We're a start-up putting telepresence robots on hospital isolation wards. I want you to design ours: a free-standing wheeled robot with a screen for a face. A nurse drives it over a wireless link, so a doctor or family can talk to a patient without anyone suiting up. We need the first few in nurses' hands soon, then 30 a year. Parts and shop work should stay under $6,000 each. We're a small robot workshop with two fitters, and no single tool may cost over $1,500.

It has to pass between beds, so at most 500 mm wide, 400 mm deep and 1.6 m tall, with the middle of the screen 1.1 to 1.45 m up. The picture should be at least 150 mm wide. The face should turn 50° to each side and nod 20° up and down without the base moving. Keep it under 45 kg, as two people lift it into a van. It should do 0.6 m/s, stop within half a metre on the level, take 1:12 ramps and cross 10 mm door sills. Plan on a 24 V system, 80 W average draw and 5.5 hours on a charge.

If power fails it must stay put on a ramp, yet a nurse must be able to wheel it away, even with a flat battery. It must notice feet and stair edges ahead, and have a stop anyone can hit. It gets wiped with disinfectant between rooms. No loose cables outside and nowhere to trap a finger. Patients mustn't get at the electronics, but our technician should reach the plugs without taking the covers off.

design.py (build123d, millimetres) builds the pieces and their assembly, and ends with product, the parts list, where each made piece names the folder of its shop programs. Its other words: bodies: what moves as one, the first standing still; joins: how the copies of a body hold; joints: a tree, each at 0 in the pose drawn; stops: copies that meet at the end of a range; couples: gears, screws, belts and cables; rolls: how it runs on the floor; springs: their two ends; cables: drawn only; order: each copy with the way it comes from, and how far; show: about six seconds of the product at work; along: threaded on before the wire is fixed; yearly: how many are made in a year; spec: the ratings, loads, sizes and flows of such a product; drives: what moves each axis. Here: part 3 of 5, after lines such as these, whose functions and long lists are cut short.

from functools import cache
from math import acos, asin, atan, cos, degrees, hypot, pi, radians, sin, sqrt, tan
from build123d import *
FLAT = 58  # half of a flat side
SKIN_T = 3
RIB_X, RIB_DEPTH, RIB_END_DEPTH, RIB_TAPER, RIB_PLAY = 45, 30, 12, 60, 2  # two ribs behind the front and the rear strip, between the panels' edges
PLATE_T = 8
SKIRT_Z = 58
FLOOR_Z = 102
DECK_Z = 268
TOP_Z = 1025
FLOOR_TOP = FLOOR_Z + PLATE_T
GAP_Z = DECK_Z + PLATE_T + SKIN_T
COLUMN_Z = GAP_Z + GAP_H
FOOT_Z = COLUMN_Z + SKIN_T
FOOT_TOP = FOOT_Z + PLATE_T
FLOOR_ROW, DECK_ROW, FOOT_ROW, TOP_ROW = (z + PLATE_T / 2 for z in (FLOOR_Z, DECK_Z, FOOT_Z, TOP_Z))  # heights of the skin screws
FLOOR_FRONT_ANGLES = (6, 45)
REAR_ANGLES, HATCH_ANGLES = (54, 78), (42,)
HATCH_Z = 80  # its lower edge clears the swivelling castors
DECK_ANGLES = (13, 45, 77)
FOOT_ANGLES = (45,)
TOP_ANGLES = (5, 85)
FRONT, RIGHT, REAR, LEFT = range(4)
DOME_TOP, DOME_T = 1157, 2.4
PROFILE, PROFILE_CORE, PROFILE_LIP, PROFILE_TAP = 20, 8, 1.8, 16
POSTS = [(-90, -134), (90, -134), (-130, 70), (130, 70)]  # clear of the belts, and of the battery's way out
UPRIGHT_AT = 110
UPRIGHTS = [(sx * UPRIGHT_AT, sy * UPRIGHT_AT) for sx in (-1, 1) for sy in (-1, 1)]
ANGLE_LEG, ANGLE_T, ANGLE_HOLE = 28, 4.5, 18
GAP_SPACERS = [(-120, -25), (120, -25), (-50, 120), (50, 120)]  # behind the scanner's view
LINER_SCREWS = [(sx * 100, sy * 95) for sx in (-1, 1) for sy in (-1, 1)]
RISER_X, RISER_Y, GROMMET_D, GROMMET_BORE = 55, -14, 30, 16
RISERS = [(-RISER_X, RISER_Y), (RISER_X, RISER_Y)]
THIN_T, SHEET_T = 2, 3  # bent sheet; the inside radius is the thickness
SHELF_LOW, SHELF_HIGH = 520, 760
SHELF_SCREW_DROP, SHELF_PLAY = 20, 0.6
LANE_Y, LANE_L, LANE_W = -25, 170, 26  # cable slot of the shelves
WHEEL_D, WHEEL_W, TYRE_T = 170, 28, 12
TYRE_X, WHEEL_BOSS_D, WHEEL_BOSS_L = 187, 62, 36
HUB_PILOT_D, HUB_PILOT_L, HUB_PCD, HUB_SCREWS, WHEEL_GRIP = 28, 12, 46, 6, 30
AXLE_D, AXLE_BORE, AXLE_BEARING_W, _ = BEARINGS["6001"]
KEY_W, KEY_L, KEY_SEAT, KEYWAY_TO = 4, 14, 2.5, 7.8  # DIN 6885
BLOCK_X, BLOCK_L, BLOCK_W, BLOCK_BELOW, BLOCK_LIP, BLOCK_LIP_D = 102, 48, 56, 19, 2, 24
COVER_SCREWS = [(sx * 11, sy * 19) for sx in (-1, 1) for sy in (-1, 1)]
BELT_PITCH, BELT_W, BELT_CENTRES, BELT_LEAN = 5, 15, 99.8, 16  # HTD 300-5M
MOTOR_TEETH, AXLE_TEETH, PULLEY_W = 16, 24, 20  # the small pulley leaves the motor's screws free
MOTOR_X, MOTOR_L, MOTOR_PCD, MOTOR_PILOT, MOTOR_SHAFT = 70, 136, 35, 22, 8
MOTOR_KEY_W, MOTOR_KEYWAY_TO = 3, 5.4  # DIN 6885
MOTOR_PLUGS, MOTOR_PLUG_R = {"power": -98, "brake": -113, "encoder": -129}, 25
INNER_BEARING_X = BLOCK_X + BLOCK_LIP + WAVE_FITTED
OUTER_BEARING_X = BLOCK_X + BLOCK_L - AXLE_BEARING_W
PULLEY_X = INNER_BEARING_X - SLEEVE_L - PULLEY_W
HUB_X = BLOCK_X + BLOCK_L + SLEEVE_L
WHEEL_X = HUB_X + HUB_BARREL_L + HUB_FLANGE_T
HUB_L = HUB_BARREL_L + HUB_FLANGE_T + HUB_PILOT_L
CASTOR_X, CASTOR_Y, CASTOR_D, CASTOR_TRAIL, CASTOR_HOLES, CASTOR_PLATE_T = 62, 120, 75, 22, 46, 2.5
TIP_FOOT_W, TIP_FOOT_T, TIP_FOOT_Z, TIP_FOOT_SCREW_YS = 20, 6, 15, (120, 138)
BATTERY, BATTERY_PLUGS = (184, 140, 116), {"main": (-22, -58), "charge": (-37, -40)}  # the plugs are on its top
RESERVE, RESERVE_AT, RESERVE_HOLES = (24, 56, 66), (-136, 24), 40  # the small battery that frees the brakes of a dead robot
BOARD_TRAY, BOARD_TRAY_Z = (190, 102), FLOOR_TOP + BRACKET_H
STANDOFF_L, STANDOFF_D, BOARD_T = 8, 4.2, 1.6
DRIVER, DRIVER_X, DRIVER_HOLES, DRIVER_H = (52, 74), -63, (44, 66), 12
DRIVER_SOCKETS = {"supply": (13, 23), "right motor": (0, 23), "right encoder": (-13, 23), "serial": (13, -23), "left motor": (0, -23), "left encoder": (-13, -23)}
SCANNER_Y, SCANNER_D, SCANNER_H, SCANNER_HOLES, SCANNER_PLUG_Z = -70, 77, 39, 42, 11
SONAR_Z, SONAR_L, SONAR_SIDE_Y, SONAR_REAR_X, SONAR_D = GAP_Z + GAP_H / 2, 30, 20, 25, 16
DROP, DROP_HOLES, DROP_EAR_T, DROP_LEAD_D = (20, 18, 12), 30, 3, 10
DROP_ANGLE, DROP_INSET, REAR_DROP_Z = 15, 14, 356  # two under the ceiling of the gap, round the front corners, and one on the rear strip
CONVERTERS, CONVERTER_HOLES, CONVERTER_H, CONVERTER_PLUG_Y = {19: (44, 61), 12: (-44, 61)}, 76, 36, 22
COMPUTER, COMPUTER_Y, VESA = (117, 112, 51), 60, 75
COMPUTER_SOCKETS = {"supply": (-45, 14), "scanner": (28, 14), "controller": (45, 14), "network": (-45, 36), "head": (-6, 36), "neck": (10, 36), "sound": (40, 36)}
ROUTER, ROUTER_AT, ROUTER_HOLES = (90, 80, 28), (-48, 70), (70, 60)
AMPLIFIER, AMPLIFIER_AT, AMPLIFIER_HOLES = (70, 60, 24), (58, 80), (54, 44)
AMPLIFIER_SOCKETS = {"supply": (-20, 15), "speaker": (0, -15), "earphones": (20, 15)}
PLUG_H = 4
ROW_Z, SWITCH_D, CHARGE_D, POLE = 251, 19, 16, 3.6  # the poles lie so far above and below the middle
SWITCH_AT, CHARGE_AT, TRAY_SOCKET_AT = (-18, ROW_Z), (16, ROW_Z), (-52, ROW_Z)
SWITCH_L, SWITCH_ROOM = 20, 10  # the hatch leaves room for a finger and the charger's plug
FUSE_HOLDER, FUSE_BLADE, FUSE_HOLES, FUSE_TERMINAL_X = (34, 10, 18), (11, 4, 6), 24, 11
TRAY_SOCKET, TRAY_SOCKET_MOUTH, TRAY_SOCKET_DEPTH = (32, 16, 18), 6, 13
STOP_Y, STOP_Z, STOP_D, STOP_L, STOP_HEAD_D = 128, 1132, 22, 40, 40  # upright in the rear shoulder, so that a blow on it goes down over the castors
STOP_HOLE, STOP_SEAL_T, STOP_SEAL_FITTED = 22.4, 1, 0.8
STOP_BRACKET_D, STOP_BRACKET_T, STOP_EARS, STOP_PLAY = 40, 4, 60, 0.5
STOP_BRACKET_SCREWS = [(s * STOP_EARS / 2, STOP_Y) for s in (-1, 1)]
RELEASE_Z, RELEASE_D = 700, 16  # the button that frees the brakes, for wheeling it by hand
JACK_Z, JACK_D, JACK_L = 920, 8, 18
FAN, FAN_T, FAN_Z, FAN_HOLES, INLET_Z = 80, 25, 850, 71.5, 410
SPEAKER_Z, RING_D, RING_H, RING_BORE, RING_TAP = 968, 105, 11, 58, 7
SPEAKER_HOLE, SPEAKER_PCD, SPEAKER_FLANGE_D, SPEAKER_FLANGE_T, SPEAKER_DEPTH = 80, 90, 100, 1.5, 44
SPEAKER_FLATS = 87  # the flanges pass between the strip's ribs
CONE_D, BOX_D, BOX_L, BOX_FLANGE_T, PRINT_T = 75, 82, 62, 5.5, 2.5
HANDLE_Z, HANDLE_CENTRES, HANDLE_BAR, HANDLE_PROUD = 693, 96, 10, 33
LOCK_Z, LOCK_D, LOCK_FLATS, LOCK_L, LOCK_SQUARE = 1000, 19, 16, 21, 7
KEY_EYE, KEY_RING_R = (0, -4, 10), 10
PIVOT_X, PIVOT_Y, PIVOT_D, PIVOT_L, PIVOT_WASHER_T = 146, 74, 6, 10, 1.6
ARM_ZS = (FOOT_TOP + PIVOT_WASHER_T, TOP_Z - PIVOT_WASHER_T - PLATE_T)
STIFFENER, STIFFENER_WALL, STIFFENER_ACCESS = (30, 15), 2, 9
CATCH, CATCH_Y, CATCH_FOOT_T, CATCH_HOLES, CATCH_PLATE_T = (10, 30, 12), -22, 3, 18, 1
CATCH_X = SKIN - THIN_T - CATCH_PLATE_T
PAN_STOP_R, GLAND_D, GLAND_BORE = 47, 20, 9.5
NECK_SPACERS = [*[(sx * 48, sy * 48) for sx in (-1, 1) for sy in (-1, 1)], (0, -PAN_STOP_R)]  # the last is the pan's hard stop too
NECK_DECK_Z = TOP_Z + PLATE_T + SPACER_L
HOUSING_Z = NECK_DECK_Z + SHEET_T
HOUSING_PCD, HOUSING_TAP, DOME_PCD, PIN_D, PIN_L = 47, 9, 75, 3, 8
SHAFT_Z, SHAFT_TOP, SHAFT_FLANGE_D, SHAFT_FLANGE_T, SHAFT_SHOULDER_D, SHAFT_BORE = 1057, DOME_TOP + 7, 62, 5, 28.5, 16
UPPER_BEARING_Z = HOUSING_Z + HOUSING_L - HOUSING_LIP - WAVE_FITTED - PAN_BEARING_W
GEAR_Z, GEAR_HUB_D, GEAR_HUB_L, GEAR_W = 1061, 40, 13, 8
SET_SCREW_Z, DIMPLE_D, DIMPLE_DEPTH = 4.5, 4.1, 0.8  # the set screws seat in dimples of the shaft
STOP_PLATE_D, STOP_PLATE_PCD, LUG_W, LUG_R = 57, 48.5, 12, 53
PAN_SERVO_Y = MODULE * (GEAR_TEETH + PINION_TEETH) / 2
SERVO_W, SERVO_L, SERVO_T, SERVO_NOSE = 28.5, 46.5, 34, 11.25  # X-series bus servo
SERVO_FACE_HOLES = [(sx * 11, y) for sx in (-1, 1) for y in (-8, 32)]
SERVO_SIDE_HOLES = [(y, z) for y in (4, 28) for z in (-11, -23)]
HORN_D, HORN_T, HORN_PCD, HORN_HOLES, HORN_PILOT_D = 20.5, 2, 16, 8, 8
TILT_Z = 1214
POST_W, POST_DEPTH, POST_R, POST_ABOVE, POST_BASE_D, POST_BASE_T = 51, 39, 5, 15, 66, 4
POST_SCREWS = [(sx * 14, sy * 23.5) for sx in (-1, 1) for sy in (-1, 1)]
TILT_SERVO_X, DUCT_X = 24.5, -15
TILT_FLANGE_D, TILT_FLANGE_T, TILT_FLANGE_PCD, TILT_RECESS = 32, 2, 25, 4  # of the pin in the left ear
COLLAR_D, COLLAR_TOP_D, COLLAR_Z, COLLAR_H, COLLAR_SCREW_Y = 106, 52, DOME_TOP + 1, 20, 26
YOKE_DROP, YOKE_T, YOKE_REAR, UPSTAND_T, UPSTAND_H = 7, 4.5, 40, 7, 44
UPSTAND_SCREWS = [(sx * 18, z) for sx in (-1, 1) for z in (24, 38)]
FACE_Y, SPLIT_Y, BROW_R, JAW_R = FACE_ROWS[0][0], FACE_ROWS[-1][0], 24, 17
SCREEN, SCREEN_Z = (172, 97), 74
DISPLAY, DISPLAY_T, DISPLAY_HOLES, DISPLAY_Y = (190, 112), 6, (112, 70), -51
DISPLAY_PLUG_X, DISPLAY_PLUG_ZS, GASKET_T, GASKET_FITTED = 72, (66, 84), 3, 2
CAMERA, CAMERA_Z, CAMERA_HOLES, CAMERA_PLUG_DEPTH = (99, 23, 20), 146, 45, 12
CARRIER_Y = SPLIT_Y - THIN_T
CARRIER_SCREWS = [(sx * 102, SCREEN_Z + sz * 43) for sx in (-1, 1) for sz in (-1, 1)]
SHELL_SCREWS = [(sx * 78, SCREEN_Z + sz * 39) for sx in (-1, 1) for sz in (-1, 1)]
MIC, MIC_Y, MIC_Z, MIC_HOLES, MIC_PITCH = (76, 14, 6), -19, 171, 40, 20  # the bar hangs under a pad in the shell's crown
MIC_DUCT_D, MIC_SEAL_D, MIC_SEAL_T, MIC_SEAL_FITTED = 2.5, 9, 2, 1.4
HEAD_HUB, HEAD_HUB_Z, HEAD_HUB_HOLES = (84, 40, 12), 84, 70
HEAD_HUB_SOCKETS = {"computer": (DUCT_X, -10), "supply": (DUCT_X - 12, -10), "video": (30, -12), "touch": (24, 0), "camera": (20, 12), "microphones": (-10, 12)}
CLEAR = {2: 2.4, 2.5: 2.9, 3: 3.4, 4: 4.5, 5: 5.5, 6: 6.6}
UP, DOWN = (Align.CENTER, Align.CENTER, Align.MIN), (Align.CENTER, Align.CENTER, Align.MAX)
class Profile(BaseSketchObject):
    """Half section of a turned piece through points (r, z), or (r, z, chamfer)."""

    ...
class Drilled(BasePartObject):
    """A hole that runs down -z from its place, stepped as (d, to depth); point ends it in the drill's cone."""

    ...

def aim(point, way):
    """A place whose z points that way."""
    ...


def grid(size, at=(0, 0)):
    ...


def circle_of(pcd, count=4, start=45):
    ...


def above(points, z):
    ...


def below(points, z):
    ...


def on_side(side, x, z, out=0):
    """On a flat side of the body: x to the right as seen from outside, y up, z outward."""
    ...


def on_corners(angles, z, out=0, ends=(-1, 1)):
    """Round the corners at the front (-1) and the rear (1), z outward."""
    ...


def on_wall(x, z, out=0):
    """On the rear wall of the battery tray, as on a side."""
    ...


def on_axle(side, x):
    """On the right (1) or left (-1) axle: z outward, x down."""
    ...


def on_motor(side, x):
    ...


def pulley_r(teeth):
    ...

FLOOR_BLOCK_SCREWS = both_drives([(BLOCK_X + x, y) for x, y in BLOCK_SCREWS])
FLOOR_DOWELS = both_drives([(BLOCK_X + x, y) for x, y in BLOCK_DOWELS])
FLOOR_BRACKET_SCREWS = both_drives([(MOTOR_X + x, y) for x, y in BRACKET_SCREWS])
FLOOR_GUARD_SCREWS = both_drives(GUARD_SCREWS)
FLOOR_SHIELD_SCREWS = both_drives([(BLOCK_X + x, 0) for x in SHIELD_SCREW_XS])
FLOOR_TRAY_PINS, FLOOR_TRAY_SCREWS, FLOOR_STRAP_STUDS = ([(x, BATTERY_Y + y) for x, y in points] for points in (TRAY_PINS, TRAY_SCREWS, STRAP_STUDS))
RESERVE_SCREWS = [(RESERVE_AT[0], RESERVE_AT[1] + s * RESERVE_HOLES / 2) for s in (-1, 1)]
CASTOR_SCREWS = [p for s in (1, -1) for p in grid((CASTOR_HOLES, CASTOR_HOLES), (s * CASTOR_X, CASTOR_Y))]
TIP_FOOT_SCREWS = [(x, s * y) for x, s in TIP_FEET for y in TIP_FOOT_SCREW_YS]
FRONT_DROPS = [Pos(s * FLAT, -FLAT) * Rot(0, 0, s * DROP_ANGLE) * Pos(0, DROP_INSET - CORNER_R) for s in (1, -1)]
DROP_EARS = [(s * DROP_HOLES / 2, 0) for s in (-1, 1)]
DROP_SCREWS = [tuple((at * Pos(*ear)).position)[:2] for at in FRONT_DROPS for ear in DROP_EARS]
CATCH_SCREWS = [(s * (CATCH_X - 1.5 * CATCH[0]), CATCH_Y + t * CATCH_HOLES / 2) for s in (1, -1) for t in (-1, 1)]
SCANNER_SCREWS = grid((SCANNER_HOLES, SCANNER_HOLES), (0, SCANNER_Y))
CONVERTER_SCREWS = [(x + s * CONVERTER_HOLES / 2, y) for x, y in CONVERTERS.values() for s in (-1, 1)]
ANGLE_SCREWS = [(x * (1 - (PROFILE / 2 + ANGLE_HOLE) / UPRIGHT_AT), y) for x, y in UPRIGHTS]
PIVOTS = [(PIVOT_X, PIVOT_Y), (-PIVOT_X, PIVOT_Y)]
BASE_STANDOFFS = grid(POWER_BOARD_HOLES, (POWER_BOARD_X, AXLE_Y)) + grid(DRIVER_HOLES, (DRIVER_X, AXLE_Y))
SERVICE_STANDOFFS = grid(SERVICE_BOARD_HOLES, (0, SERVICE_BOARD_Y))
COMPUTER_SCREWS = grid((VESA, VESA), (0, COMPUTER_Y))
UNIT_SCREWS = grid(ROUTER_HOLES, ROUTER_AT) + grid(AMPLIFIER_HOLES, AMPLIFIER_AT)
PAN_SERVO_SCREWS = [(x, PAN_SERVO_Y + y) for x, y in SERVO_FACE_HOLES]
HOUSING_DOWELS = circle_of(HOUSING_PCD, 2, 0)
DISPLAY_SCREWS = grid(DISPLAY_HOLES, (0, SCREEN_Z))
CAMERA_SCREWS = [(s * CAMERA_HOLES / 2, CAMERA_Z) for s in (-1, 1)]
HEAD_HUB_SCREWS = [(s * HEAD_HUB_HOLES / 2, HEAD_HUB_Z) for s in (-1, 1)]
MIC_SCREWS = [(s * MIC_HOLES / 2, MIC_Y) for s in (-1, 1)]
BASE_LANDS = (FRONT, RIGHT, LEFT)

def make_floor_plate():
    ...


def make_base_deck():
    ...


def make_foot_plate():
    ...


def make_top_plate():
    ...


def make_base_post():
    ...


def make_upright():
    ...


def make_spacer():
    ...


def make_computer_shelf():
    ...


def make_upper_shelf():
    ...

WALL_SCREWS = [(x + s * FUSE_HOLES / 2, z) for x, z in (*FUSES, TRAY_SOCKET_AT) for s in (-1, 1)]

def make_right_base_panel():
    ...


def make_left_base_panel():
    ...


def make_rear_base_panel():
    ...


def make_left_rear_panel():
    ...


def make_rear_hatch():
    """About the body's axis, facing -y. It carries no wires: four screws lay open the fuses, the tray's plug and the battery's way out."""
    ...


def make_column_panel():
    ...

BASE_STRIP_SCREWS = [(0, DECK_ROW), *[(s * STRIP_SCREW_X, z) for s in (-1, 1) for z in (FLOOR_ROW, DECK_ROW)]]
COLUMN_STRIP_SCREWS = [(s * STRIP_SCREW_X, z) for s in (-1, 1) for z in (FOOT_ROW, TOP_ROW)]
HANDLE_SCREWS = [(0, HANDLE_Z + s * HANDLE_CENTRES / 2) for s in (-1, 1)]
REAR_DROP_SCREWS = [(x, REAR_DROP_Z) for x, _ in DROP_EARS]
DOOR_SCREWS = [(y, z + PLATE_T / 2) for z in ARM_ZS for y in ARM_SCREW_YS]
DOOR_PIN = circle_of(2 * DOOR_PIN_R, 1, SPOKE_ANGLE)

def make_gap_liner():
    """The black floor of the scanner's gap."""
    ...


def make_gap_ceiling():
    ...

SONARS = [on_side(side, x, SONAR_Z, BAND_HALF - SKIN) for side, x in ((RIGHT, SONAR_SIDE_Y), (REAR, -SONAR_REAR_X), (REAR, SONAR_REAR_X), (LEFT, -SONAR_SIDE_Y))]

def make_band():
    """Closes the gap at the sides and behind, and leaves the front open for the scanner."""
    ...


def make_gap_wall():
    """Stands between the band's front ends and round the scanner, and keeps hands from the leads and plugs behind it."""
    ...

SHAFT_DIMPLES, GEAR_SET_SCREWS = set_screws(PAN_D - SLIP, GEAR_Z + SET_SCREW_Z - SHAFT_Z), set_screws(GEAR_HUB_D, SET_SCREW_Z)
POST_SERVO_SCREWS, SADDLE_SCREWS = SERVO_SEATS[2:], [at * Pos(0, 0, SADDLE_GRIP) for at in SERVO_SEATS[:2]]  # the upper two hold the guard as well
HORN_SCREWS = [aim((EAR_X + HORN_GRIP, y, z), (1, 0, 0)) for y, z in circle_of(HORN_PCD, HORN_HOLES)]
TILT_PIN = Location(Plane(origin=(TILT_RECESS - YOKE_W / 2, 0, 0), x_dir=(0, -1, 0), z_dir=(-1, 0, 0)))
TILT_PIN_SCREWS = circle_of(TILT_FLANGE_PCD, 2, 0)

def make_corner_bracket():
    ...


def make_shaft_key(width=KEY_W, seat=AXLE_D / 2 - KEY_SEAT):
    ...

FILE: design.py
def make_grommet():
    r, bore, flange = GROMMET_D / 2, GROMMET_BORE / 2, GROMMET_D / 2 + 1.2
    with BuildPart() as grommet:
        with BuildSketch(Plane.XZ):
            Profile((bore, -2, 0.8), (flange, -2, 1), (flange, 0), (r, 0), (r, SKIN_T), (flange + 2, SKIN_T), (flange + 2, SKIN_T + 2, 1), (bore, SKIN_T + 2, 0.8))
        revolve(axis=Axis.Z)
    return grommet.part


def make_edge_trim():
    """A rubber channel round a shelf's cable slot; the shelf's top is z = 0."""
    with BuildPart() as trim:
        for z, wider, height in ((0, 6, 1.2), (-SHEET_T, 0, SHEET_T), (-SHEET_T - 1.2, 2, 1.2)):
            with BuildSketch(Plane.XY.offset(z)):
                SlotOverall(LANE_L + wider, LANE_W + wider)
                SlotOverall(LANE_L - 3, LANE_W - 3, mode=Mode.SUBTRACT)
            extrude(amount=height)
    return trim.part


GLAND_THREAD_L = 15


def make_cable_gland():
    """Its thread points to -z; the cap closes a rubber insert on the leads."""
    with BuildPart() as gland:
        with BuildSketch():
            RegularPolygon(12, 6, major_radius=False)
        extrude(amount=5)
        Cylinder(11, 22, align=UP)
        fillet(gland.edges().sort_by(Axis.Z)[-1], 4)
        Cylinder(GLAND_D / 2, GLAND_THREAD_L, align=DOWN)
        Hole(GLAND_BORE / 2)
    return gland.part


# ================================================================ bought units; their insides are left out
def make_wheel():
    rim, boss, side = WHEEL_D / 2 - TYRE_T, WHEEL_BOSS_D / 2, TYRE_X - WHEEL_X
    middle = side + WHEEL_W / 2
    with BuildPart() as wheel:
        with BuildSketch(Plane.XZ):
            Profile((HUB_PILOT_D / 2, 0, 0.5), (boss, 0), (boss, middle - 3), (rim - 5, middle - 3), (rim - 5, side), (rim, side), (rim, side + WHEEL_W), (rim - 5, side + WHEEL_W),
                    (rim - 5, middle + 3), (boss, middle + 3), (boss, WHEEL_BOSS_L, 1), (HUB_PILOT_D / 2, WHEEL_BOSS_L))
        revolve(axis=Axis.Z)
        with Locations((0, 0, middle)), PolarLocations((rim + boss) / 2 - 2, HUB_SCREWS, 30):  # ribs
            Box(rim - boss - 1, 4, WHEEL_W - 4)
        with Locations(*above(circle_of(HUB_PCD, HUB_SCREWS, 0), WHEEL_BOSS_L)):
            Drilled((9.5, WHEEL_BOSS_L - WHEEL_GRIP), (CLEAR[5], WHEEL_BOSS_L))
    return wheel.part


def make_tyre():
    with BuildPart() as tyre:
        Cylinder(WHEEL_D / 2, WHEEL_W, align=UP)
        fillet(tyre.edges().filter_by(GeomType.CIRCLE), 4)
        Hole(WHEEL_D / 2 - TYRE_T)
    return tyre.part


def toothed_pulley(teeth):
    r = pulley_r(teeth)
    with BuildPart() as pulley:
        with BuildSketch():
            Circle(r)
            with PolarLocations(r - 0.6, teeth):
                Circle(1.55, mode=Mode.SUBTRACT)
        extrude(amount=PULLEY_W)
    return pulley.part


def make_axle_pulley():
    with BuildPart() as pulley:
        add(toothed_pulley(AXLE_TEETH))
        with Locations((0, 0, 0.75), (0, 0, PULLEY_W - 0.75)):  # its two flanges guide the belt
            Cylinder(pulley_r(AXLE_TEETH) + 2.5, 1.5)
        Hole(AXLE_D / 2)
        Box(KEYWAY_TO, KEY_W, PULLEY_W, align=(Align.MIN, Align.CENTER, Align.MIN), mode=Mode.SUBTRACT)
    return pulley.part


def make_motor_pulley():
    """It has no flanges: with the motor slack, the belt slides on from its free end."""
    with BuildPart() as pulley:
        add(toothed_pulley(MOTOR_TEETH))
        Hole(MOTOR_SHAFT / 2)
        Box(MOTOR_KEYWAY_TO, MOTOR_KEY_W, PULLEY_W, align=(Align.MIN, Align.CENTER, Align.MIN), mode=Mode.SUBTRACT)
        with Locations(aim((-pulley_r(MOTOR_TEETH), 0, PULLEY_W / 2), (-1, 0, 0))):
            Drilled((4, pulley_r(MOTOR_TEETH)))
    return pulley.part


def make_belt():
    """From the axle along +x to the motor; the teeth are drawn on the free spans."""
    big, small = pulley_r(AXLE_TEETH), pulley_r(MOTOR_TEETH)
    slope = asin((big - small) / BELT_CENTRES)
    out = [Vector(sin(slope), s * cos(slope)) for s in (-1, 1)]
    motor = Vector(BELT_CENTRES, 0)
    with BuildPart() as belt:
        with BuildSketch():
            for back, mode in ((1.7, Mode.ADD), (0, Mode.SUBTRACT)):
                with BuildLine():
                    ThreePointArc(out[0] * (big + back), (-big - back, 0), out[1] * (big + back))
                    ThreePointArc(motor + out[0] * (small + back), motor + Vector(small + back, 0), motor + out[1] * (small + back))
                    for way in out:
                        Line(way * (big + back), motor + way * (small + back))
                make_face(mode=mode)
            with Locations(*[way * (big - 0.5) + (motor + way * (small - big)).normalized() * along for way in out for along in range(15, round(BELT_CENTRES) - 10, BELT_PITCH)]):
                Circle(1.5)
        extrude(amount=BELT_W / 2, both=True)
    return belt.part


MOTOR_SCREWS = circle_of(MOTOR_PCD, 4, -BELT_LEAN)


def make_gearmotor():
    """Gearhead, motor, brake and encoder cap behind the face z = 0."""
    with BuildPart() as motor:
        with BuildSketch(Plane.XZ):
            Profile((0, -MOTOR_L), (19, -MOTOR_L, 2), (19, -123), (21.5, -123, 1), (21.5, -103), (22.5, -103), (22.5, -40, 1), (21, -40), (21, 0, 0.5), (MOTOR_PILOT / 2, 0), (MOTOR_PILOT / 2, 2),
                    (MOTOR_SHAFT / 2 + 0.05, 2), (MOTOR_SHAFT / 2 + 0.05, -12.2), (0, -12.2))
        revolve(axis=Axis.Z)
        with Locations(*[(0, MOTOR_PLUG_R, z) for z in MOTOR_PLUGS.values()]):
            Box(12, 8, 7, align=(Align.CENTER, Align.MAX, Align.CENTER))
        with Locations(*MOTOR_SCREWS):
            Drilled((4, 8))
    return motor.part


def make_gearmotor_shaft():
    tip = PULLEY_X + PULLEY_W - MOTOR_X
    with BuildPart() as shaft:
        with Locations((0, 0, tip)):
            Cylinder(MOTOR_SHAFT / 2, tip + 12, align=DOWN)
        with Locations((0, 0, tip - PULLEY_W / 2)):
            add(make_shaft_key(MOTOR_KEY_W, MOTOR_KEYWAY_TO - MOTOR_KEY_W - 0.2))
    return shaft.part


CASTOR_DROP = FLOOR_Z - CASTOR_D / 2


def make_castor_plate():
    with BuildPart() as plate:
        with BuildSketch():
            RectangleRounded(CASTOR_HOLES + 14, CASTOR_HOLES + 14, 6)
            with Locations(*grid((CASTOR_HOLES, CASTOR_HOLES))):
                Circle(CLEAR[6] / 2, mode=Mode.SUBTRACT)
        extrude(amount=-CASTOR_PLATE_T)
        with BuildSketch(Plane.XZ):  # race and king pin
            Profile((0, 0), (22, 0), (22, -8, 2), (5, -8), (5, -17.1), (8, -17.1), (8, -19), (0, -19))
        revolve(axis=Axis.Z)
    return plate.part


def make_castor_fork():
    with BuildPart() as fork:
        with BuildSketch(Plane.YZ):
            Polygon((-14, -12), (16, -12), (CASTOR_TRAIL + 9, -CASTOR_DROP + 6), (CASTOR_TRAIL + 9, -CASTOR_DROP - 8), (CASTOR_TRAIL - 7, -CASTOR_DROP - 8), (-14, -26), align=None)
        extrude(amount=16.5, both=True)
        Box(28, 4 * CASTOR_TRAIL, 2 * FLOOR_Z, mode=Mode.SUBTRACT)
        with Locations((0, 0, -8.05)):
            Cylinder(23, 9, align=DOWN)
        Hole(5.05)
        with Locations(Pos(0, CASTOR_TRAIL, -CASTOR_DROP) * Rot(0, 90, 0)):
            Cylinder(4, 37)
    return fork.part


def make_castor_wheel():
    with BuildPart() as wheel:
        Cylinder(CASTOR_D / 2, 24)
        fillet(wheel.edges().filter_by(GeomType.CIRCLE), 6)
        Cylinder(9, 27.6)
        Hole(4.05)
    return wheel.part


def make_battery():
    with BuildPart() as battery:
        Box(*BATTERY, align=UP)
        fillet(battery.edges(), 4)
        with Locations(*above(BATTERY_PLUGS.values(), BATTERY[2])):
            Box(16, 8, PLUG_H, align=UP)
    return battery.part


def make_reserve_battery():
    with BuildPart() as battery:
        with BuildSketch():
            RectangleRounded(*RESERVE[:2], 4)
        extrude(amount=RESERVE[2])
        Box(6, 8, RESERVE[2] + PLUG_H, align=UP)
        with Locations(Rot(180, 0, 0)), GridLocations(1, RESERVE_HOLES, 1, 2):
            Drilled((4, 7))
    return battery.part


def make_fuse_holder():
    """It lies behind z = 0, with both terminals on its back; the blade stands out through the wall."""
    with BuildPart() as holder:
        Box(*FUSE_HOLDER, align=DOWN)
        Box(*FUSE_BLADE, align=UP)
        with GridLocations(FUSE_HOLES, 1, 2, 1):
            Drilled((3, 7))
    return holder.part


def make_tray_socket():
    """It lies behind z = 0, with its terminals on its back; its keyed mouth looks along -x."""
    length, height, depth = TRAY_SOCKET
    with BuildPart() as socket:
        Box(*TRAY_SOCKET, align=DOWN)
        with Locations((-length / 2, 0, -TRAY_SOCKET_DEPTH)):
            Box(2 * TRAY_SOCKET_MOUTH, height - 2, 8, mode=Mode.SUBTRACT)
        with GridLocations(FUSE_HOLES, 1, 2, 1):
            Drilled((3, 7))
    return socket.part


def make_door_catch():
    """The magnet's face is x = 0; its foot lies behind it."""
    with BuildPart() as catch:
        Box(*CATCH, align=(Align.MAX, Align.CENTER, Align.MIN))
        Box(2 * CATCH[0], CATCH[1], CATCH_FOOT_T, align=(Align.MAX, Align.CENTER, Align.MIN))
        with Locations((-1.5 * CATCH[0], 0)), GridLocations(1, CATCH_HOLES, 1, 2):
            Hole(CLEAR[4] / 2)
    return catch.part


def make_catch_plate():
    with BuildPart() as plate:
        with Locations((0, 0, CATCH[2])):
            Box(CATCH_PLATE_T, CATCH[1], CATCH[2] - 2, align=(Align.MIN, Align.CENTER, Align.MAX))
    return plate.part

def make_motor_driver():
    with BuildPart() as driver:
        with BuildSketch():
            RectangleRounded(*DRIVER, 2)
            with Locations(*grid(DRIVER_HOLES)):
                Circle(3.2 / 2, mode=Mode.SUBTRACT)
        extrude(amount=BOARD_T)
        Box(DRIVER[0] - 8, 28, 5, align=UP)
        with GridLocations(5, 1, 9, 1):  # heat sink
            Box(1.5, 28, DRIVER_H + 3, align=UP)
        with Locations(*DRIVER_SOCKETS.values()):
            Box(11, 9, DRIVER_H, align=UP)
    return driver.part


def make_scanner():
    r = SCANNER_D / 2
    with BuildPart() as scanner:
        with BuildSketch(Plane.XZ):
            Profile((0, 0), (r, 0), (r, 18, 1.5), (r - 3, 18), (r - 5, SCANNER_H, 3), (0, SCANNER_H))
        revolve(axis=Axis.Z)
        with Locations((0, r, SCANNER_PLUG_Z)):
            Box(12, 2 * PLUG_H, 7)
        with Locations(*below(grid((SCANNER_HOLES, SCANNER_HOLES)), 0)):
            Drilled((3, 7))
    return scanner.part


def make_sonar():
    with BuildPart() as sonar:
        with BuildSketch(Plane.XZ):
            Profile((0, -SONAR_L + 2), (SONAR_D / 2, -SONAR_L + 2), (SONAR_D / 2, 0), (10.5, 0), (10.5, 2, 1), (7, 2), (7, 1.4), (0, 1.4))
        revolve(axis=Axis.Z)
        with Locations((-4, 0, -SONAR_L), (4, 0, -SONAR_L)):
            Box(5, 6, 3, align=UP)
    return sonar.part


def make_drop_sensor():
    """It hangs under z = 0 and looks 45 degrees down toward -y; its plug stands up through what carries it."""
    slope = DROP[2] - DROP_EAR_T
    with BuildPart() as sensor:
        Box(*DROP, align=DOWN)
        chamfer(sensor.edges().filter_by(Axis.X).group_by(Axis.Z)[0].sort_by(Axis.Y)[0], slope)
        with BuildSketch():
            SlotCenterToCenter(DROP_HOLES, 9)
            with Locations(*DROP_EARS):
                Circle(CLEAR[3] / 2, mode=Mode.SUBTRACT)
        extrude(amount=-DROP_EAR_T)
        with Locations(*[aim((x, (slope - DROP[1]) / 2, slope / 2 - DROP[2]), (0, -1, -1)) for x in (-3, 3)]):
            Drilled((4, 1))
        Box(6, 5, PLUG_H, align=UP)
    return sensor.part


def make_converter():
    with BuildPart() as converter:
        with BuildSketch():
            RectangleRounded(CONVERTER_HOLES + 10, 74, 4)
            with GridLocations(CONVERTER_HOLES, 1, 2, 1):
                Circle(CLEAR[4] / 2, mode=Mode.SUBTRACT)
        extrude(amount=3)
        Box(62, 74, 24, align=UP)
        with GridLocations(1, 5.5, 1, 6):
            Box(62, 2, CONVERTER_H - PLUG_H, align=UP)
        with GridLocations(24, 2 * CONVERTER_PLUG_Y, 2, 2):  # input and its loop-through, two outputs
            Box(14, 9, CONVERTER_H, align=UP)
    return converter.part


def cased_unit(size, holes, d, in_front=(), on_top=()):
    """A boxed unit, tapped from below, with sockets in front (x, z) and on top (x, y)."""
    with BuildPart() as unit:
        with BuildSketch():
            RectangleRounded(*size[:2], 7)
        extrude(amount=size[2])
        chamfer(unit.edges().group_by(Axis.Z)[-1], 1.5)
        with Locations(*[(s * size[0] / 2, 0, size[2] / 2) for s in (-1, 1)]), GridLocations(1, 6, 1, 6):  # vents
            Box(3, 2.5, size[2] / 2, mode=Mode.SUBTRACT)
        for x, z in in_front:
            with Locations((x, -size[1] / 2, z)):
                Box(12, 2 * PLUG_H, 8)
        for x, y in on_top:
            with Locations((x, y, size[2])):
                Box(10, 8, 2 * PLUG_H)
        with Locations(*below(grid(holes), 0)):
            Drilled((d, 7))
    return unit.part


NETWORK_X, SOUND_X = COMPUTER_SOCKETS["network"][0], COMPUTER_SOCKETS["sound"][0]


def make_computer():
    return cased_unit(COMPUTER, (VESA, VESA), 4, COMPUTER_SOCKETS.values())


def make_router():
    return cased_unit(ROUTER, ROUTER_HOLES, 3, [(NETWORK_X - ROUTER_AT[0], ROUTER[2] / 2)], [(0, 0)])


def make_amplifier():
    return cased_unit(AMPLIFIER, AMPLIFIER_HOLES, 3, [(SOUND_X - AMPLIFIER_AT[0], AMPLIFIER[2] / 2)], AMPLIFIER_SOCKETS.values())


def make_speaker():
    """The front of its flange is z = 0: surround and dome before it, basket and magnet behind."""
    r, cap = CONE_D / 2, RING_BORE / 2 - 1
    with BuildPart() as speaker:
        with BuildSketch(Plane.XZ):
            with BuildLine():
                RadiusArc((0, 17), (cap, 5), 39)
                Polyline((cap, 5), (cap, 0), (r - 6, 0))
                ThreePointArc((r - 6, 0), (r - 3, 2.5), (r, 0))
                Polyline((r, 0), (SPEAKER_FLANGE_D / 2, 0), (SPEAKER_FLANGE_D / 2, -SPEAKER_FLANGE_T), (r, -SPEAKER_FLANGE_T), (22, -22), (30, -22), (30, PLUG_H - SPEAKER_DEPTH),
                         (5, PLUG_H - SPEAKER_DEPTH), (5, -SPEAKER_DEPTH), (0, -SPEAKER_DEPTH), (0, 17))
            make_face()
        revolve(axis=Axis.Z)
        Box(SPEAKER_FLATS, RING_D, RING_D, mode=Mode.INTERSECT)
        with Locations(*circle_of(SPEAKER_PCD)):
            Hole(CLEAR[3] / 2)
    return speaker.part


FAN_PLUG_X = 25


def make_fan():
    with BuildPart() as fan:
        with BuildSketch():
            RectangleRounded(FAN, FAN, 4)
            Circle(FAN / 2 - 2, mode=Mode.SUBTRACT)
            with Locations(*grid((FAN_HOLES, FAN_HOLES))):
                Circle(CLEAR[4] / 2, mode=Mode.SUBTRACT)
        extrude(amount=-FAN_T)
        with Locations((0, 0, -2)):
            Cylinder(16, FAN_T - 4, align=DOWN)
            with PolarLocations(0, 2, angular_range=180):  # struts
                Box(FAN - 2, 3, 2, align=DOWN)
        with Locations(*[Rot(0, 0, 360 * k / 7) * Pos(25, 0, -14) * Rot(40, 0, 0) for k in range(7)]):
            Box(22, 20, 1.2)
        with Locations((-FAN_PLUG_X, -FAN / 2, -FAN_T / 2)):
            Box(8, 2 * PLUG_H, 6)
    return fan.part


def panel_unit(d, length, bezel, height, tail, socket=0):
    """A threaded barrel behind a bezel; its terminals are on the tail."""
    with BuildPart() as unit:
        Cylinder(bezel / 2, height, align=UP)
        chamfer(unit.edges().sort_by(Axis.Z)[-1], 0.8)
        Cylinder(d / 2, 11, align=DOWN)
        Box(*tail, length, align=DOWN)
        if socket:
            with Locations((0, 0, height)):
                Drilled((socket, 9))
    return unit.part


SWITCH_TAIL = (10, 11)


def make_main_switch():
    with BuildPart() as switch:
        add(panel_unit(SWITCH_D, SWITCH_L, 23, 2.5, SWITCH_TAIL))
        with Locations(Pos(0, 0, 3) * Rot(12, 0, 0)):
            Box(10, 15, 4)
    return switch.part


def make_charge_socket():
    return panel_unit(CHARGE_D, SWITCH_L, 20, 4, SWITCH_TAIL, 12)


def make_release_button():
    with BuildPart() as button:
        add(panel_unit(RELEASE_D, SWITCH_L, 19, 2, SWITCH_TAIL))
        Cylinder(6, 3, align=UP)
    return button.part


def make_earphone_socket():
    return panel_unit(JACK_D, JACK_L, 11, 2, (6, 4.5), 3.5)


def make_stop_switch():
    return panel_unit(STOP_D, STOP_L, STOP_HEAD_D, 6, (17, 12), 14)


def make_stop_button():
    with BuildPart() as button:
        with BuildSketch(Plane.XZ):
            Profile((0, 1), (7, 1), (7, 12), (STOP_HEAD_D / 2, 12, 1), (STOP_HEAD_D / 2, 21, 3), (8, 24), (0, 24))
        revolve(axis=Axis.Z)
    return button.part


def make_handle():
    """A mitred bar pull; the door's face is z = 0."""
    grip = HANDLE_PROUD - HANDLE_BAR / 2
    with BuildPart() as handle:
        with BuildLine() as path:
            Polyline((0, -HANDLE_CENTRES / 2, 0), (0, -HANDLE_CENTRES / 2, grip), (0, HANDLE_CENTRES / 2, grip), (0, HANDLE_CENTRES / 2, 0))
        with BuildSketch():
            with Locations((0, -HANDLE_CENTRES / 2)):
                Circle(HANDLE_BAR / 2)
        sweep(path=path.wire(), transition=Transition.RIGHT)
        with Locations(*below([(0, s * HANDLE_CENTRES / 2) for s in (-1, 1)], 0)):
            Drilled((4, 10))
    return handle.part


LOCK_HEAD, PLUG_END = 3, 0.2 - LOCK_L - SHEET_T


def make_lock_body():
    with BuildPart() as lock:
        with BuildSketch():
            Circle(LOCK_D / 2)
            Rectangle(LOCK_FLATS, LOCK_D + 1, mode=Mode.INTERSECT)
        extrude(amount=0.2 - LOCK_L)
        Cylinder(11.5, LOCK_HEAD, align=UP)
        chamfer(lock.edges().sort_by(Axis.Z)[-1], 1.5)
        with Locations((0, 0, LOCK_HEAD)):
            Drilled((15, 2), (13, LOCK_L + LOCK_HEAD))
    return lock.part


def make_lock_plug():
    with BuildPart() as plug:
        with BuildSketch(Plane.XZ):
            Profile((0, -LOCK_L), (6.45, -LOCK_L), (6.45, LOCK_HEAD - 1.95), (7.4, LOCK_HEAD - 1.95), (7.4, LOCK_HEAD), (0, LOCK_HEAD))
        revolve(axis=Axis.Z)
        Box(LOCK_SQUARE, LOCK_SQUARE, -PLUG_END, align=DOWN)
        with Locations((0, 0, LOCK_HEAD)):
            Box(2, 7, 14, align=DOWN, mode=Mode.SUBTRACT)
        with Locations(*below([(0, 0)], PLUG_END)):
            Drilled((4, 8))
    return plug.part


def make_door_key():
    with BuildPart() as key:
        with BuildSketch(Plane.YZ):
            with Locations((0, LOCK_HEAD)):
                RectangleRounded(22, 12, 4, align=(Align.CENTER, Align.MIN))
                Rectangle(7, 13.5, align=(Align.CENTER, Align.MAX))
            with Locations(KEY_EYE[1:]):
                Circle(2, mode=Mode.SUBTRACT)
        extrude(amount=1, both=True)
    return key.part


def make_key_ring():
    with BuildPart() as ring:
        Torus(KEY_RING_R, 0.7)
    return ring.part


def make_key_fob():
    """It hangs along -y from its eye."""
    with BuildPart() as fob:
        with Locations(Pos(0, -3.5) * Rot(90, 0, 0)):
            Cylinder(6, 52, align=UP)
        fillet(fob.edges().filter_by(GeomType.CIRCLE), 2.5)
        with BuildSketch(Plane.YZ):
            with Locations((-1, 0)):
                SlotOverall(10, 8)
            Circle(2, mode=Mode.SUBTRACT)
        extrude(amount=1, both=True)
    return fob.part


SERVO_PLUG_X, SERVO_PLUG_Z, SERVO_TAP = 6, -20, 3.5


def make_servo():
    """Its face is z = 0, and its long end lies toward +y."""
    with BuildPart() as servo:
        with BuildSketch():
            with Locations((0, -SERVO_NOSE)):
                RectangleRounded(SERVO_W, SERVO_L, 1.5, align=(Align.CENTER, Align.MIN))
        extrude(amount=-SERVO_T)
        Drilled((HORN_D + 0.2, 3.1))
        with Locations(*SERVO_FACE_HOLES, *[aim((s * SERVO_W / 2, y, z), (s, 0, 0)) for s in (-1, 1) for y, z in SERVO_SIDE_HOLES]):
            Drilled((2.5, SERVO_TAP))
        with Locations(*[(s * SERVO_PLUG_X, SERVO_L - SERVO_NOSE, SERVO_PLUG_Z) for s in (-1, 1)]):
            Box(9, 3, 5)
    return servo.part


def make_servo_horn():
    with BuildPart() as horn:
        with Locations((0, 0, HORN_T)):
            Cylinder(HORN_D / 2, HORN_T + 3, align=DOWN)
            Drilled((HORN_PILOT_D, 1.5))
        with Locations(*circle_of(HORN_PCD, HORN_HOLES)):
            Hole(2 / 2)
    return horn.part


def make_display():
    """Its glass is z = 0 and looks along +z; board, bosses and sockets are behind."""
    with BuildPart() as display:
        Box(*DISPLAY, DISPLAY_T, align=DOWN)
        with Locations((20, 0)):
            Box(130, 46, DISPLAY_T + 4, align=DOWN)
        with Locations(*grid(DISPLAY_HOLES)):
            Cylinder(3.5, CARRIER_Y - DISPLAY_Y, align=DOWN)
        with Locations(*[(DISPLAY_PLUG_X, z - SCREEN_Z) for z in DISPLAY_PLUG_ZS]):
            Box(10, 6, SPLIT_Y + 2 - DISPLAY_Y, align=DOWN)
        with Locations(*below(grid(DISPLAY_HOLES), DISPLAY_Y - CARRIER_Y)):
            Drilled((3, 7.5))
    return display.part


CAMERA_GLASS, CAMERA_TAP = (CAMERA[0] - 6, CAMERA[1] - 2.5), 3.5


def make_camera():
    with BuildPart() as camera:
        with BuildSketch():
            SlotOverall(*CAMERA[:2])
        extrude(amount=-CAMERA[2])
        with BuildSketch():
            SlotOverall(*CAMERA_GLASS)
        extrude(amount=-2, mode=Mode.SUBTRACT)
        with Locations((CAMERA[0] / 2, 0, -CAMERA_PLUG_DEPTH)):
            Box(2 * PLUG_H, 9, 5)
        with Locations(*below([(x, 0) for x, _ in CAMERA_SCREWS], -CAMERA[2])):
            Drilled((3, CAMERA_TAP))
    return camera.part


def make_camera_glass():
    with BuildPart() as glass:
        with BuildSketch():
            SlotOverall(*CAMERA_GLASS)
        extrude(amount=-2)
        for x, d in ((-36, 7), (-14, 11), (19, 7), (36, 5)):  # imager, projector, imager, colour lens
            with Locations((x, 0)):
                Drilled((d, 0.8))
    return glass.part


def make_microphones():
    """Its ports look up from z = 0."""
    with BuildPart() as bar:
        Box(*MIC, align=DOWN)
        Box(8, 4, MIC[2] + 2, align=DOWN)
        with GridLocations(MIC_PITCH, 1, 4, 1):
            Drilled((MIC_DUCT_D, 1))
        with GridLocations(MIC_HOLES, 1, 2, 1):
            Hole(CLEAR[3] / 2)
    return bar.part


def make_microphone_seal():
    """A foam ring under z = 0, closed by a membrane that passes sound and no liquid."""
    with BuildPart() as seal:
        Cylinder(MIC_SEAL_D / 2, MIC_SEAL_T, align=DOWN)
        with Locations(*below([(0, 0)], -MIC_SEAL_T)):
            Drilled((MIC_SEAL_D / 2, MIC_SEAL_T - 0.2))
    return seal.part


def make_head_hub():
    """It lies on z = 0 with its sockets toward -z."""
    with BuildPart() as hub:
        with BuildSketch():
            RectangleRounded(*HEAD_HUB[:2], 4)
            with GridLocations(HEAD_HUB_HOLES, 1, 2, 1):
                Circle(CLEAR[3] / 2, mode=Mode.SUBTRACT)
        extrude(amount=-HEAD_HUB[2])
        with Locations(*HEAD_HUB_SOCKETS.values()):
            Box(8, 5, HEAD_HUB[2] + 2, align=DOWN)
    return hub.part


# ================================================================ where things sit
SIDES = (1, -1)  # right, left
DOOR_SIDES = (RIGHT, LEFT)
TILT = Pos(0, 0, TILT_Z)
PAN_SERVO = Pos(0, PAN_SERVO_Y, HOUSING_Z) * Rot(0, 180, 0)
TILT_SERVO = Location(Plane(origin=(TILT_SERVO_X, 0, TILT_Z), x_dir=(0, -1, 0), z_dir=(1, 0, 0)))
TILT_BEARING = aim((-POST_W / 2, 0, TILT_Z), (1, 0, 0))
LOCKS = [on_side(side, 0, LOCK_Z, SKIN_T) for side in DOOR_SIDES]
KEY_RING = LOCKS[0] * Pos(KEY_EYE) * Pos(0, -KEY_RING_R - 1.25)
CASTORS = [Pos(s * CASTOR_X, CASTOR_Y, FLOOR_Z) for s in SIDES]
AXLE_BEARINGS = [on_axle(s, x) for s in SIDES for x in (INNER_BEARING_X, OUTER_BEARING_X)]
PAN_BEARINGS = [Pos(0, 0, z) for z in (UPPER_BEARING_Z, HOUSING_Z)]
ANGLES = [Pos(x, y, FOOT_TOP) * Rot(0, 0, 180 * (x > 0)) * Pos(PROFILE / 2, 0) for x, y in UPRIGHTS]
MAIN_SWITCH, CHARGE_SOCKET, RELEASE = on_wall(*SWITCH_AT), on_wall(*CHARGE_AT), on_side(REAR, 0, RELEASE_Z, SKIN_T)
DROPS = [*[Pos(0, 0, COLUMN_Z) * at for at in FRONT_DROPS], on_side(REAR, 0, REAR_DROP_Z, SKIN_T) * Rot(0, 180, 0)]
CATCHES = [Pos(s * CATCH_X, CATCH_Y, FOOT_TOP) * Rot(0, 0, 90 - 90 * s) for s in SIDES]
TURNED = Rot(180, 0, 0)
ARMS = [Pos(x, y, z + PLATE_T * (x < 0)) * Rot(0, 180 * (x < 0), 0) for x, y in PIVOTS for z in ARM_ZS]
DOOR_PINS = [(x + DOOR_PIN[0][0] * x / PIVOT_X, y + DOOR_PIN[0][1]) for x, y in PIVOTS]
STOP, JACK = Pos(0, STOP_Y, STOP_Z + STOP_SEAL_FITTED), on_side(REAR, 0, JACK_Z, SKIN_T)
SPEAKER, FAN_AT = on_side(FRONT, 0, SPEAKER_Z), on_side(REAR, 0, FAN_Z)
RIBS = [on_side(side, x, (FOOT_TOP + TOP_Z) / 2) * Rot(0, 90, 0) for side in (FRONT, REAR) for x in (-RIB_X - SKIN_T, RIB_X)]
BOARD_Z = BOARD_TRAY_Z + STANDOFF_L
SERVICE_BOARD_Z = SHELF_HIGH - SHEET_T + STANDOFF_L


def facing(y, points):
    """Places in the head whose z looks forward, and y up."""
    return [TILT * Pos(x, y, z) * Rot(90, 0, 0) for x, z in points]


def behind(y, points):
    return [at * Rot(0, 180, 0) for at in facing(y, points)]


def in_slot(point, way):
    return Location(Plane(origin=point, x_dir=(0, 0, 1), z_dir=way))


def shelf_slots(z, out=0):
    return [in_slot((x, y * (1 + (PROFILE / 2 + out) / UPRIGHT_AT) + SHELF_PLAY * (out > 0 and y > 0), z - SHELF_SCREW_DROP), (0, y, 0)) for x, y in UPRIGHTS]


def angle_slots(out=0):
    return [at * in_slot((out, 0, ANGLE_HOLE), (1, 0, 0)) for at in ANGLES]


SET_SCREW_SINK = DIMPLE_DEPTH + (DIMPLE_D - 3) / 2 / tan(radians(59))  # where its 3 mm tip meets the dimple's cone
PIVOT_SEATS = {"lower": above(PIVOTS, FOOT_TOP), "upper": below(PIVOTS, TOP_Z)}
FITTINGS = {  # job: the standard part and its places
    "base panels": ("Button screw M3x10", [*on_corners(FLOOR_FRONT_ANGLES, FLOOR_ROW, SKIN_T, [-1]), *on_corners(DECK_ANGLES, DECK_ROW, SKIN_T, [-1]),
                                           *[at for z in (FLOOR_ROW, DECK_ROW) for at in on_corners(REAR_ANGLES, z, SKIN_T, [1])]]),
    "hatch": ("Button screw M3x10", [at for z in (FLOOR_ROW, DECK_ROW) for at in on_corners(HATCH_ANGLES, z, SKIN_T, [1])]),
    "column panels": ("Button screw M3x10", [*on_corners(FOOT_ANGLES, FOOT_ROW, SKIN_T), *on_corners(TOP_ANGLES, TOP_ROW, SKIN_T)]),
    "base strips": ("Button screw M3x10", [on_side(side, x, z, SKIN_T) for side in BASE_LANDS for x, z in BASE_STRIP_SCREWS]),
    "column strips": ("Button screw M3x10", [on_side(side, x, z, SKIN_T) for side in (FRONT, REAR) for x, z in COLUMN_STRIP_SCREWS]),
    "block dowels": ("Dowel 4x16", below(FLOOR_DOWELS, FLOOR_TOP)),
    "blocks": ("Cap screw M5x16", above(FLOOR_BLOCK_SCREWS, FLOOR_TOP)),
    "castors": ("Button screw M6x10", below(CASTOR_SCREWS, FLOOR_Z - CASTOR_PLATE_T)),
    "tip feet": ("Button screw M6x12", below(TIP_FOOT_SCREWS, FLOOR_Z - TIP_FOOT_T)),
    "drop sensors": ("Button screw M3x12", below(DROP_SCREWS, COLUMN_Z - DROP_EAR_T)),
    "rear drop sensor": ("Button screw M3x12", [on_side(REAR, x, z, SKIN_T + DROP_EAR_T) for x, z in REAR_DROP_SCREWS]),
    "rear drop nuts": ("Lock nut M3", [on_side(REAR, x, z) * TURNED for x, z in REAR_DROP_SCREWS]),
    "brackets": ("Cap screw M4x14", below(FLOOR_BRACKET_SCREWS, FLOOR_Z)),
    "reserve": ("Cap screw M4x14", below(RESERVE_SCREWS, FLOOR_Z)),
    "guards": ("Button screw M4x10", below(FLOOR_GUARD_SCREWS, FLOOR_Z - PRINT_T)),
    "belt guards": ("Button screw M4x8", above(FLOOR_SHIELD_SCREWS, FLOOR_TOP + THIN_T)),
    "board tray": ("Button screw M4x8", above(FLOOR_BRACKET_SCREWS, BOARD_TRAY_Z + THIN_T)),
    "base standoffs": ("Standoff M3x8", above(BASE_STANDOFFS, BOARD_TRAY_Z)),
    "base boards": ("Button screw M3x6", above(BASE_STANDOFFS, BOARD_Z + BOARD_T)),
    "strap studs": ("Stud M4x10", above(FLOOR_STRAP_STUDS, FLOOR_TOP)),
    "strap": ("Lock nut M4", above(FLOOR_STRAP_STUDS, FLOOR_TOP + 2 * THIN_T)),
    "tray pins": ("Tray pin", above(FLOOR_TRAY_PINS, FLOOR_TOP)),
    "tray": ("Thumb screw M4x10", above(FLOOR_TRAY_SCREWS, FLOOR_TOP + THIN_T)),
    "post feet": ("Cap screw M5x20", below(POSTS, FLOOR_Z)),
    "post heads": ("Countersunk screw M5x20", above(POSTS, DECK_Z + PLATE_T)),
    "lower liner": ("Button screw M4x8", above(LINER_SCREWS, GAP_Z)),
    "upper liner": ("Button screw M4x8", below(LINER_SCREWS, COLUMN_Z)),
    "scanner": ("Cap screw M3x16", below(SCANNER_SCREWS, DECK_Z)),
    "gap spacer feet": ("Button screw M6x20", below(GAP_SPACERS, DECK_Z)),
    "gap spacer heads": ("Button screw M6x20", above(GAP_SPACERS, FOOT_TOP)),
    "sonars": ("Panel nut M16", [at * Pos(0, 0, -SKIN_T) for at in SONARS]),
    "upright feet": ("Countersunk screw M5x20", below(UPRIGHTS, FOOT_Z)),
    "upright heads": ("Cap screw M5x20", above(UPRIGHTS, TOP_Z + PLATE_T)),
    "slot nuts": ("Slot nut M5", [*angle_slots(), *shelf_slots(SHELF_LOW), *shelf_slots(SHELF_HIGH)]),
    "corner bracket feet": ("Button screw M5x12", above(ANGLE_SCREWS, FOOT_TOP + ANGLE_T)),
    "corner brackets": ("Button screw M5x10", angle_slots(ANGLE_T)),
    "converters": ("Button screw M4x8", above(CONVERTER_SCREWS, FOOT_TOP + 3)),
    "computer": ("Button screw M4x8", below(COMPUTER_SCREWS, SHELF_LOW - SHEET_T)),
    "computer shelf": ("Button screw M5x8", shelf_slots(SHELF_LOW, SHEET_T)),
    "upper shelf": ("Button screw M5x8", shelf_slots(SHELF_HIGH, SHEET_T)),
    "units": ("Button screw M3x8", below(UNIT_SCREWS, SHELF_HIGH - SHEET_T)),
    "service standoffs": ("Standoff M3x8", above(SERVICE_STANDOFFS, SHELF_HIGH - SHEET_T)),
    "service board": ("Button screw M3x6", above(SERVICE_STANDOFFS, SERVICE_BOARD_Z + BOARD_T)),
    "neck spacer feet": ("Button screw M6x20", below(NECK_SPACERS, TOP_Z)),
    "neck spacer heads": ("Button screw M6x12", above(NECK_SPACERS, HOUSING_Z)),
    "gland": ("Gland nut M20", below([(0, 0)], TOP_Z + PLATE_T)),
    "stop bracket": ("Button screw M4x10", above(STOP_BRACKET_SCREWS, TOP_Z + PLATE_T + STOP_BRACKET_T)),
    "housing dowels": ("Dowel 3x8", above(HOUSING_DOWELS, NECK_DECK_Z)),
    "housing": ("Button screw M4x10", below(circle_of(HOUSING_PCD), NECK_DECK_Z)),
    "pan servo": ("Cap screw M2.5x6", below(PAN_SERVO_SCREWS, NECK_DECK_Z)),
    "pinion": ("Cap screw M2x16", below([(x, PAN_SERVO_Y + y) for x, y in circle_of(HORN_PCD)], GEAR_Z + GEAR_HUB_L)),
    "gear": ("Set screw M4x8", [Pos(0, 0, SHAFT_Z) * at * Pos(0, 0, 8 - SET_SCREW_SINK) for at in SHAFT_DIMPLES]),
    "pan stop": ("Button screw M3x8", below(circle_of(STOP_PLATE_PCD), GEAR_Z + GEAR_HUB_L - SHEET_T)),
    "dome": ("Button screw M3x8", above(circle_of(DOME_PCD), DOME_TOP)),
    "post": ("Cap screw M3x8", above(POST_SCREWS, SHAFT_TOP + POST_BASE_T)),
    "neck foot": ("Cap screw M3x12", above([(0, COLLAR_SCREW_Y)], SHAFT_TOP + POST_BASE_T + 4)),
    "tilt servo": ("Cap screw M2.5x5", [TILT * at for at in POST_SERVO_SCREWS]),
    "tilt guard": ("Cap screw M2.5x10", [TILT * at for at in SADDLE_SCREWS]),
    "tilt horn": ("Cap screw M2x8", [TILT * at for at in HORN_SCREWS]),
    "yoke inserts": ("Insert M3x5", [TILT * TILT_PIN * at for at in above(TILT_PIN_SCREWS, 0)]),
    "tilt pin": ("Button screw M3x6", [TILT * TILT_PIN * at for at in above(TILT_PIN_SCREWS, TILT_FLANGE_T)]),
    "yoke": ("Button screw M4x12", behind(SPLIT_Y + UPSTAND_T, UPSTAND_SCREWS)),
    "yoke nuts": ("Clinch nut M4", facing(CARRIER_Y, UPSTAND_SCREWS)),
    "carrier nuts": ("Clinch nut M3", facing(CARRIER_Y, SHELL_SCREWS + HEAD_HUB_SCREWS)),
    "bezel inserts": ("Insert M3x5", behind(CARRIER_Y, CARRIER_SCREWS)),
    "carrier": ("Button screw M3x8", behind(SPLIT_Y, CARRIER_SCREWS)),
    "display": ("Button screw M3x8", behind(SPLIT_Y, DISPLAY_SCREWS)),
    "camera": ("Button screw M3x5", behind(SPLIT_Y, CAMERA_SCREWS)),
    "shell inserts": ("Insert M3x5", below(MIC_SCREWS, TILT_Z + MIC_Z)),
    "microphones": ("Button screw M3x10", below(MIC_SCREWS, TILT_Z + MIC_Z - MIC[2])),
    "head hub": ("Cap screw M3x16", behind(SPLIT_Y + HEAD_HUB[2], HEAD_HUB_SCREWS)),
    "head shell": ("Button screw M3x8", behind(SPLIT_Y + 3, SHELL_SCREWS)),
    "speaker": ("Button screw M3x16", [SPEAKER * at for at in below(circle_of(SPEAKER_PCD), -SPEAKER_FLANGE_T - BOX_FLANGE_T)]),
    "fan": ("Button screw M4x35", [FAN_AT * at for at in above(grid((FAN_HOLES, FAN_HOLES)), SKIN_T)]),
    "fan nuts": ("Lock nut M4", [FAN_AT * at for at in below(grid((FAN_HOLES, FAN_HOLES)), -FAN_T)]),
    "stop": ("Panel nut M22", [Pos(0, STOP_Y, STOP_Z - DOME_T)]),
    "fuse holders": ("Button screw M3x8", [on_wall(x, z) for x, z in WALL_SCREWS]),
    "release": ("Panel nut M16", [RELEASE * Pos(0, 0, -SKIN_T)]),
    "catches": ("Button screw M4x8", above(CATCH_SCREWS, FOOT_TOP + CATCH_FOOT_T)),
    "earphones": ("Panel nut M8", [JACK * Pos(0, 0, -SKIN_T)]),
    "main switch": ("Panel nut M19", [MAIN_SWITCH * Pos(0, 0, -THIN_T)]),
    "charge socket": ("Panel nut M16", [CHARGE_SOCKET * Pos(0, 0, -THIN_T)]),
    "door pins": ("Dowel 4x16", [*below(DOOR_PINS, ARM_ZS[0] + PLATE_T), *above(DOOR_PINS, ARM_ZS[1])]),
    "pivot washers": ("Nylon washer M6", [*PIVOT_SEATS["lower"], *PIVOT_SEATS["upper"]]),
    "pivots": ("Shoulder screw 6x10", [*PIVOT_SEATS["lower"], *PIVOT_SEATS["upper"]]),
}
HANDS = {"right": (1, RIGHT, 1), "left": (-1, LEFT, 2)}  # sign of x, side of the body, which copy is its own, from 1

for hand, (s, side, n) in HANDS.items():
    ends = {"pulley": on_axle(s, PULLEY_X) * Rot(180, 0, 0), "hub": on_axle(s, HUB_X + HUB_L)}
    for end, at in ends.items():  # the keys carry the torque; these only retain
        FITTINGS[f"{hand} {end} washer"] = ("End washer M5", [at])
        FITTINGS[f"{hand} {end}"] = ("Locking screw M5x12", [at * Pos(0, 0, 1.2)])
    FITTINGS[f"{hand} cover"] = ("Button screw M3x8", [on_axle(s, BLOCK_X + BLOCK_L + THIN_T) * Pos(x, y) for x, y in COVER_SCREWS])
    FITTINGS[f"{hand} wheel"] = ("Cap screw M5x40", [on_axle(s, WHEEL_X + WHEEL_GRIP) * Pos(x, y) for x, y in circle_of(HUB_PCD, HUB_SCREWS, 0)])
    FITTINGS[f"{hand} motor"] = ("Button screw M4x8", [on_motor(s, MOTOR_X + SHEET_T) * Pos(x, y) for x, y in MOTOR_SCREWS])
    FITTINGS[f"{hand} motor pulley"] = ("Set screw M4x6", [on_motor(s, PULLEY_X) * aim((-MOTOR_SHAFT / 2 - 6, 0, PULLEY_W / 2), (-1, 0, 0))])
    bracket = [(x, y) for x, y in FLOOR_BRACKET_SCREWS if x * s > 0]
    FITTINGS[f"{hand} bracket nuts"] = ("Clinch nut M4", above(bracket, FLOOR_TOP + SHEET_T) + below(bracket, BOARD_TRAY_Z - SHEET_T))
    FITTINGS[f"{hand} door"] = ("Button screw M3x12", [on_side(side, s * y, z, SKIN_T) for y, z in DOOR_SCREWS])
    FITTINGS[f"{hand} handle"] = ("Cap screw M4x14", [on_side(side, x, z, -THIN_T - STIFFENER_WALL) * TURNED for x, z in HANDLE_SCREWS])
    FITTINGS[f"{hand} lock"] = ("Panel nut M19", [LOCKS[n - 1] * Pos(0, 0, -SKIN_T - THIN_T)])
    cam_back = LOCKS[n - 1] * Pos(0, 0, -LOCK_L - SHEET_T) * Rot(180, 0, 0)
    FITTINGS[f"{hand} cam washer"] = ("End washer M4", [cam_back])
    FITTINGS[f"{hand} cam"] = ("Button screw M4x8", [cam_back * Pos(0, 0, 1)])


def places(piece):
    return [at for name, spots in FITTINGS.values() if name == piece for at in spots]


def copies(shape, spots):
    return [at * shape for at in spots]


if __name__ == "__main__":
    assembly = Compound(children=[
        Pos(0, 0, FLOOR_Z) * make_floor_plate(),  # Floor plate-1
        *copies(make_base_post(), above(POSTS, FLOOR_TOP)),  # Base post
        Pos(0, 0, DECK_Z) * make_base_deck(),  # Base deck-1
        Pos(0, 0, GAP_Z - SKIN_T) * make_gap_liner(),  # Gap liner-1
        Pos(0, 0, COLUMN_Z) * make_gap_ceiling(),  # Gap ceiling-1
        *copies(make_spacer(), above(GAP_SPACERS, GAP_Z - SKIN_T) + above(NECK_SPACERS, TOP_Z + PLATE_T)),  # Spacer
        Pos(0, 0, GAP_Z) * make_band(),  # Band-1
        Pos(0, 0, GAP_Z) * make_gap_wall(),  # Gap wall-1
        Pos(0, 0, FOOT_Z) * make_foot_plate(),  # Foot plate-1
        *copies(make_upright(), above(UPRIGHTS, FOOT_TOP)),  # Upright
        *copies(make_corner_bracket(), ANGLES),  # Corner bracket
        Pos(0, 0, SHELF_LOW) * make_computer_shelf(),  # Computer shelf-1
        Pos(0, 0, SHELF_HIGH) * make_upper_shelf(),  # Upper shelf-1
        Pos(0, 0, TOP_Z) * make_top_plate(),  # Top plate-1
        *copies(make_grommet(), above(RISERS, GAP_Z - SKIN_T) + below(RISERS, FOOT_Z)),  # Grommet
        *copies(make_edge_trim(), [Pos(0, LANE_Y, z) for z in (SHELF_LOW, SHELF_HIGH)]),  # Edge trim
        Pos(0, 0, TOP_Z) * Rot(180, 0, 0) * make_cable_gland(),  # Cable gland-1

        Pos(FLAT, -FLAT, SKIRT_Z) * make_right_base_panel(),  # Right base panel-1
        Pos(-FLAT, -FLAT, SKIRT_Z) * make_left_base_panel(),  # Left base panel-1
        Rot(0, 0, 90) * Pos(FLAT, -FLAT, SKIRT_Z) * make_rear_base_panel(),  # Rear base panel-1
        Rot(0, 0, -90) * Pos(-FLAT, -FLAT, SKIRT_Z) * make_left_rear_panel(),  # Left rear panel-1
        Rot(0, 0, 180) * Pos(0, 0, HATCH_Z) * make_rear_hatch(),  # Rear hatch-1
        *copies(make_column_panel(), [Rot(0, 0, a) * Pos(FLAT, -FLAT, COLUMN_Z) for a in (0, 90, 180, 270)]),  # Column panel
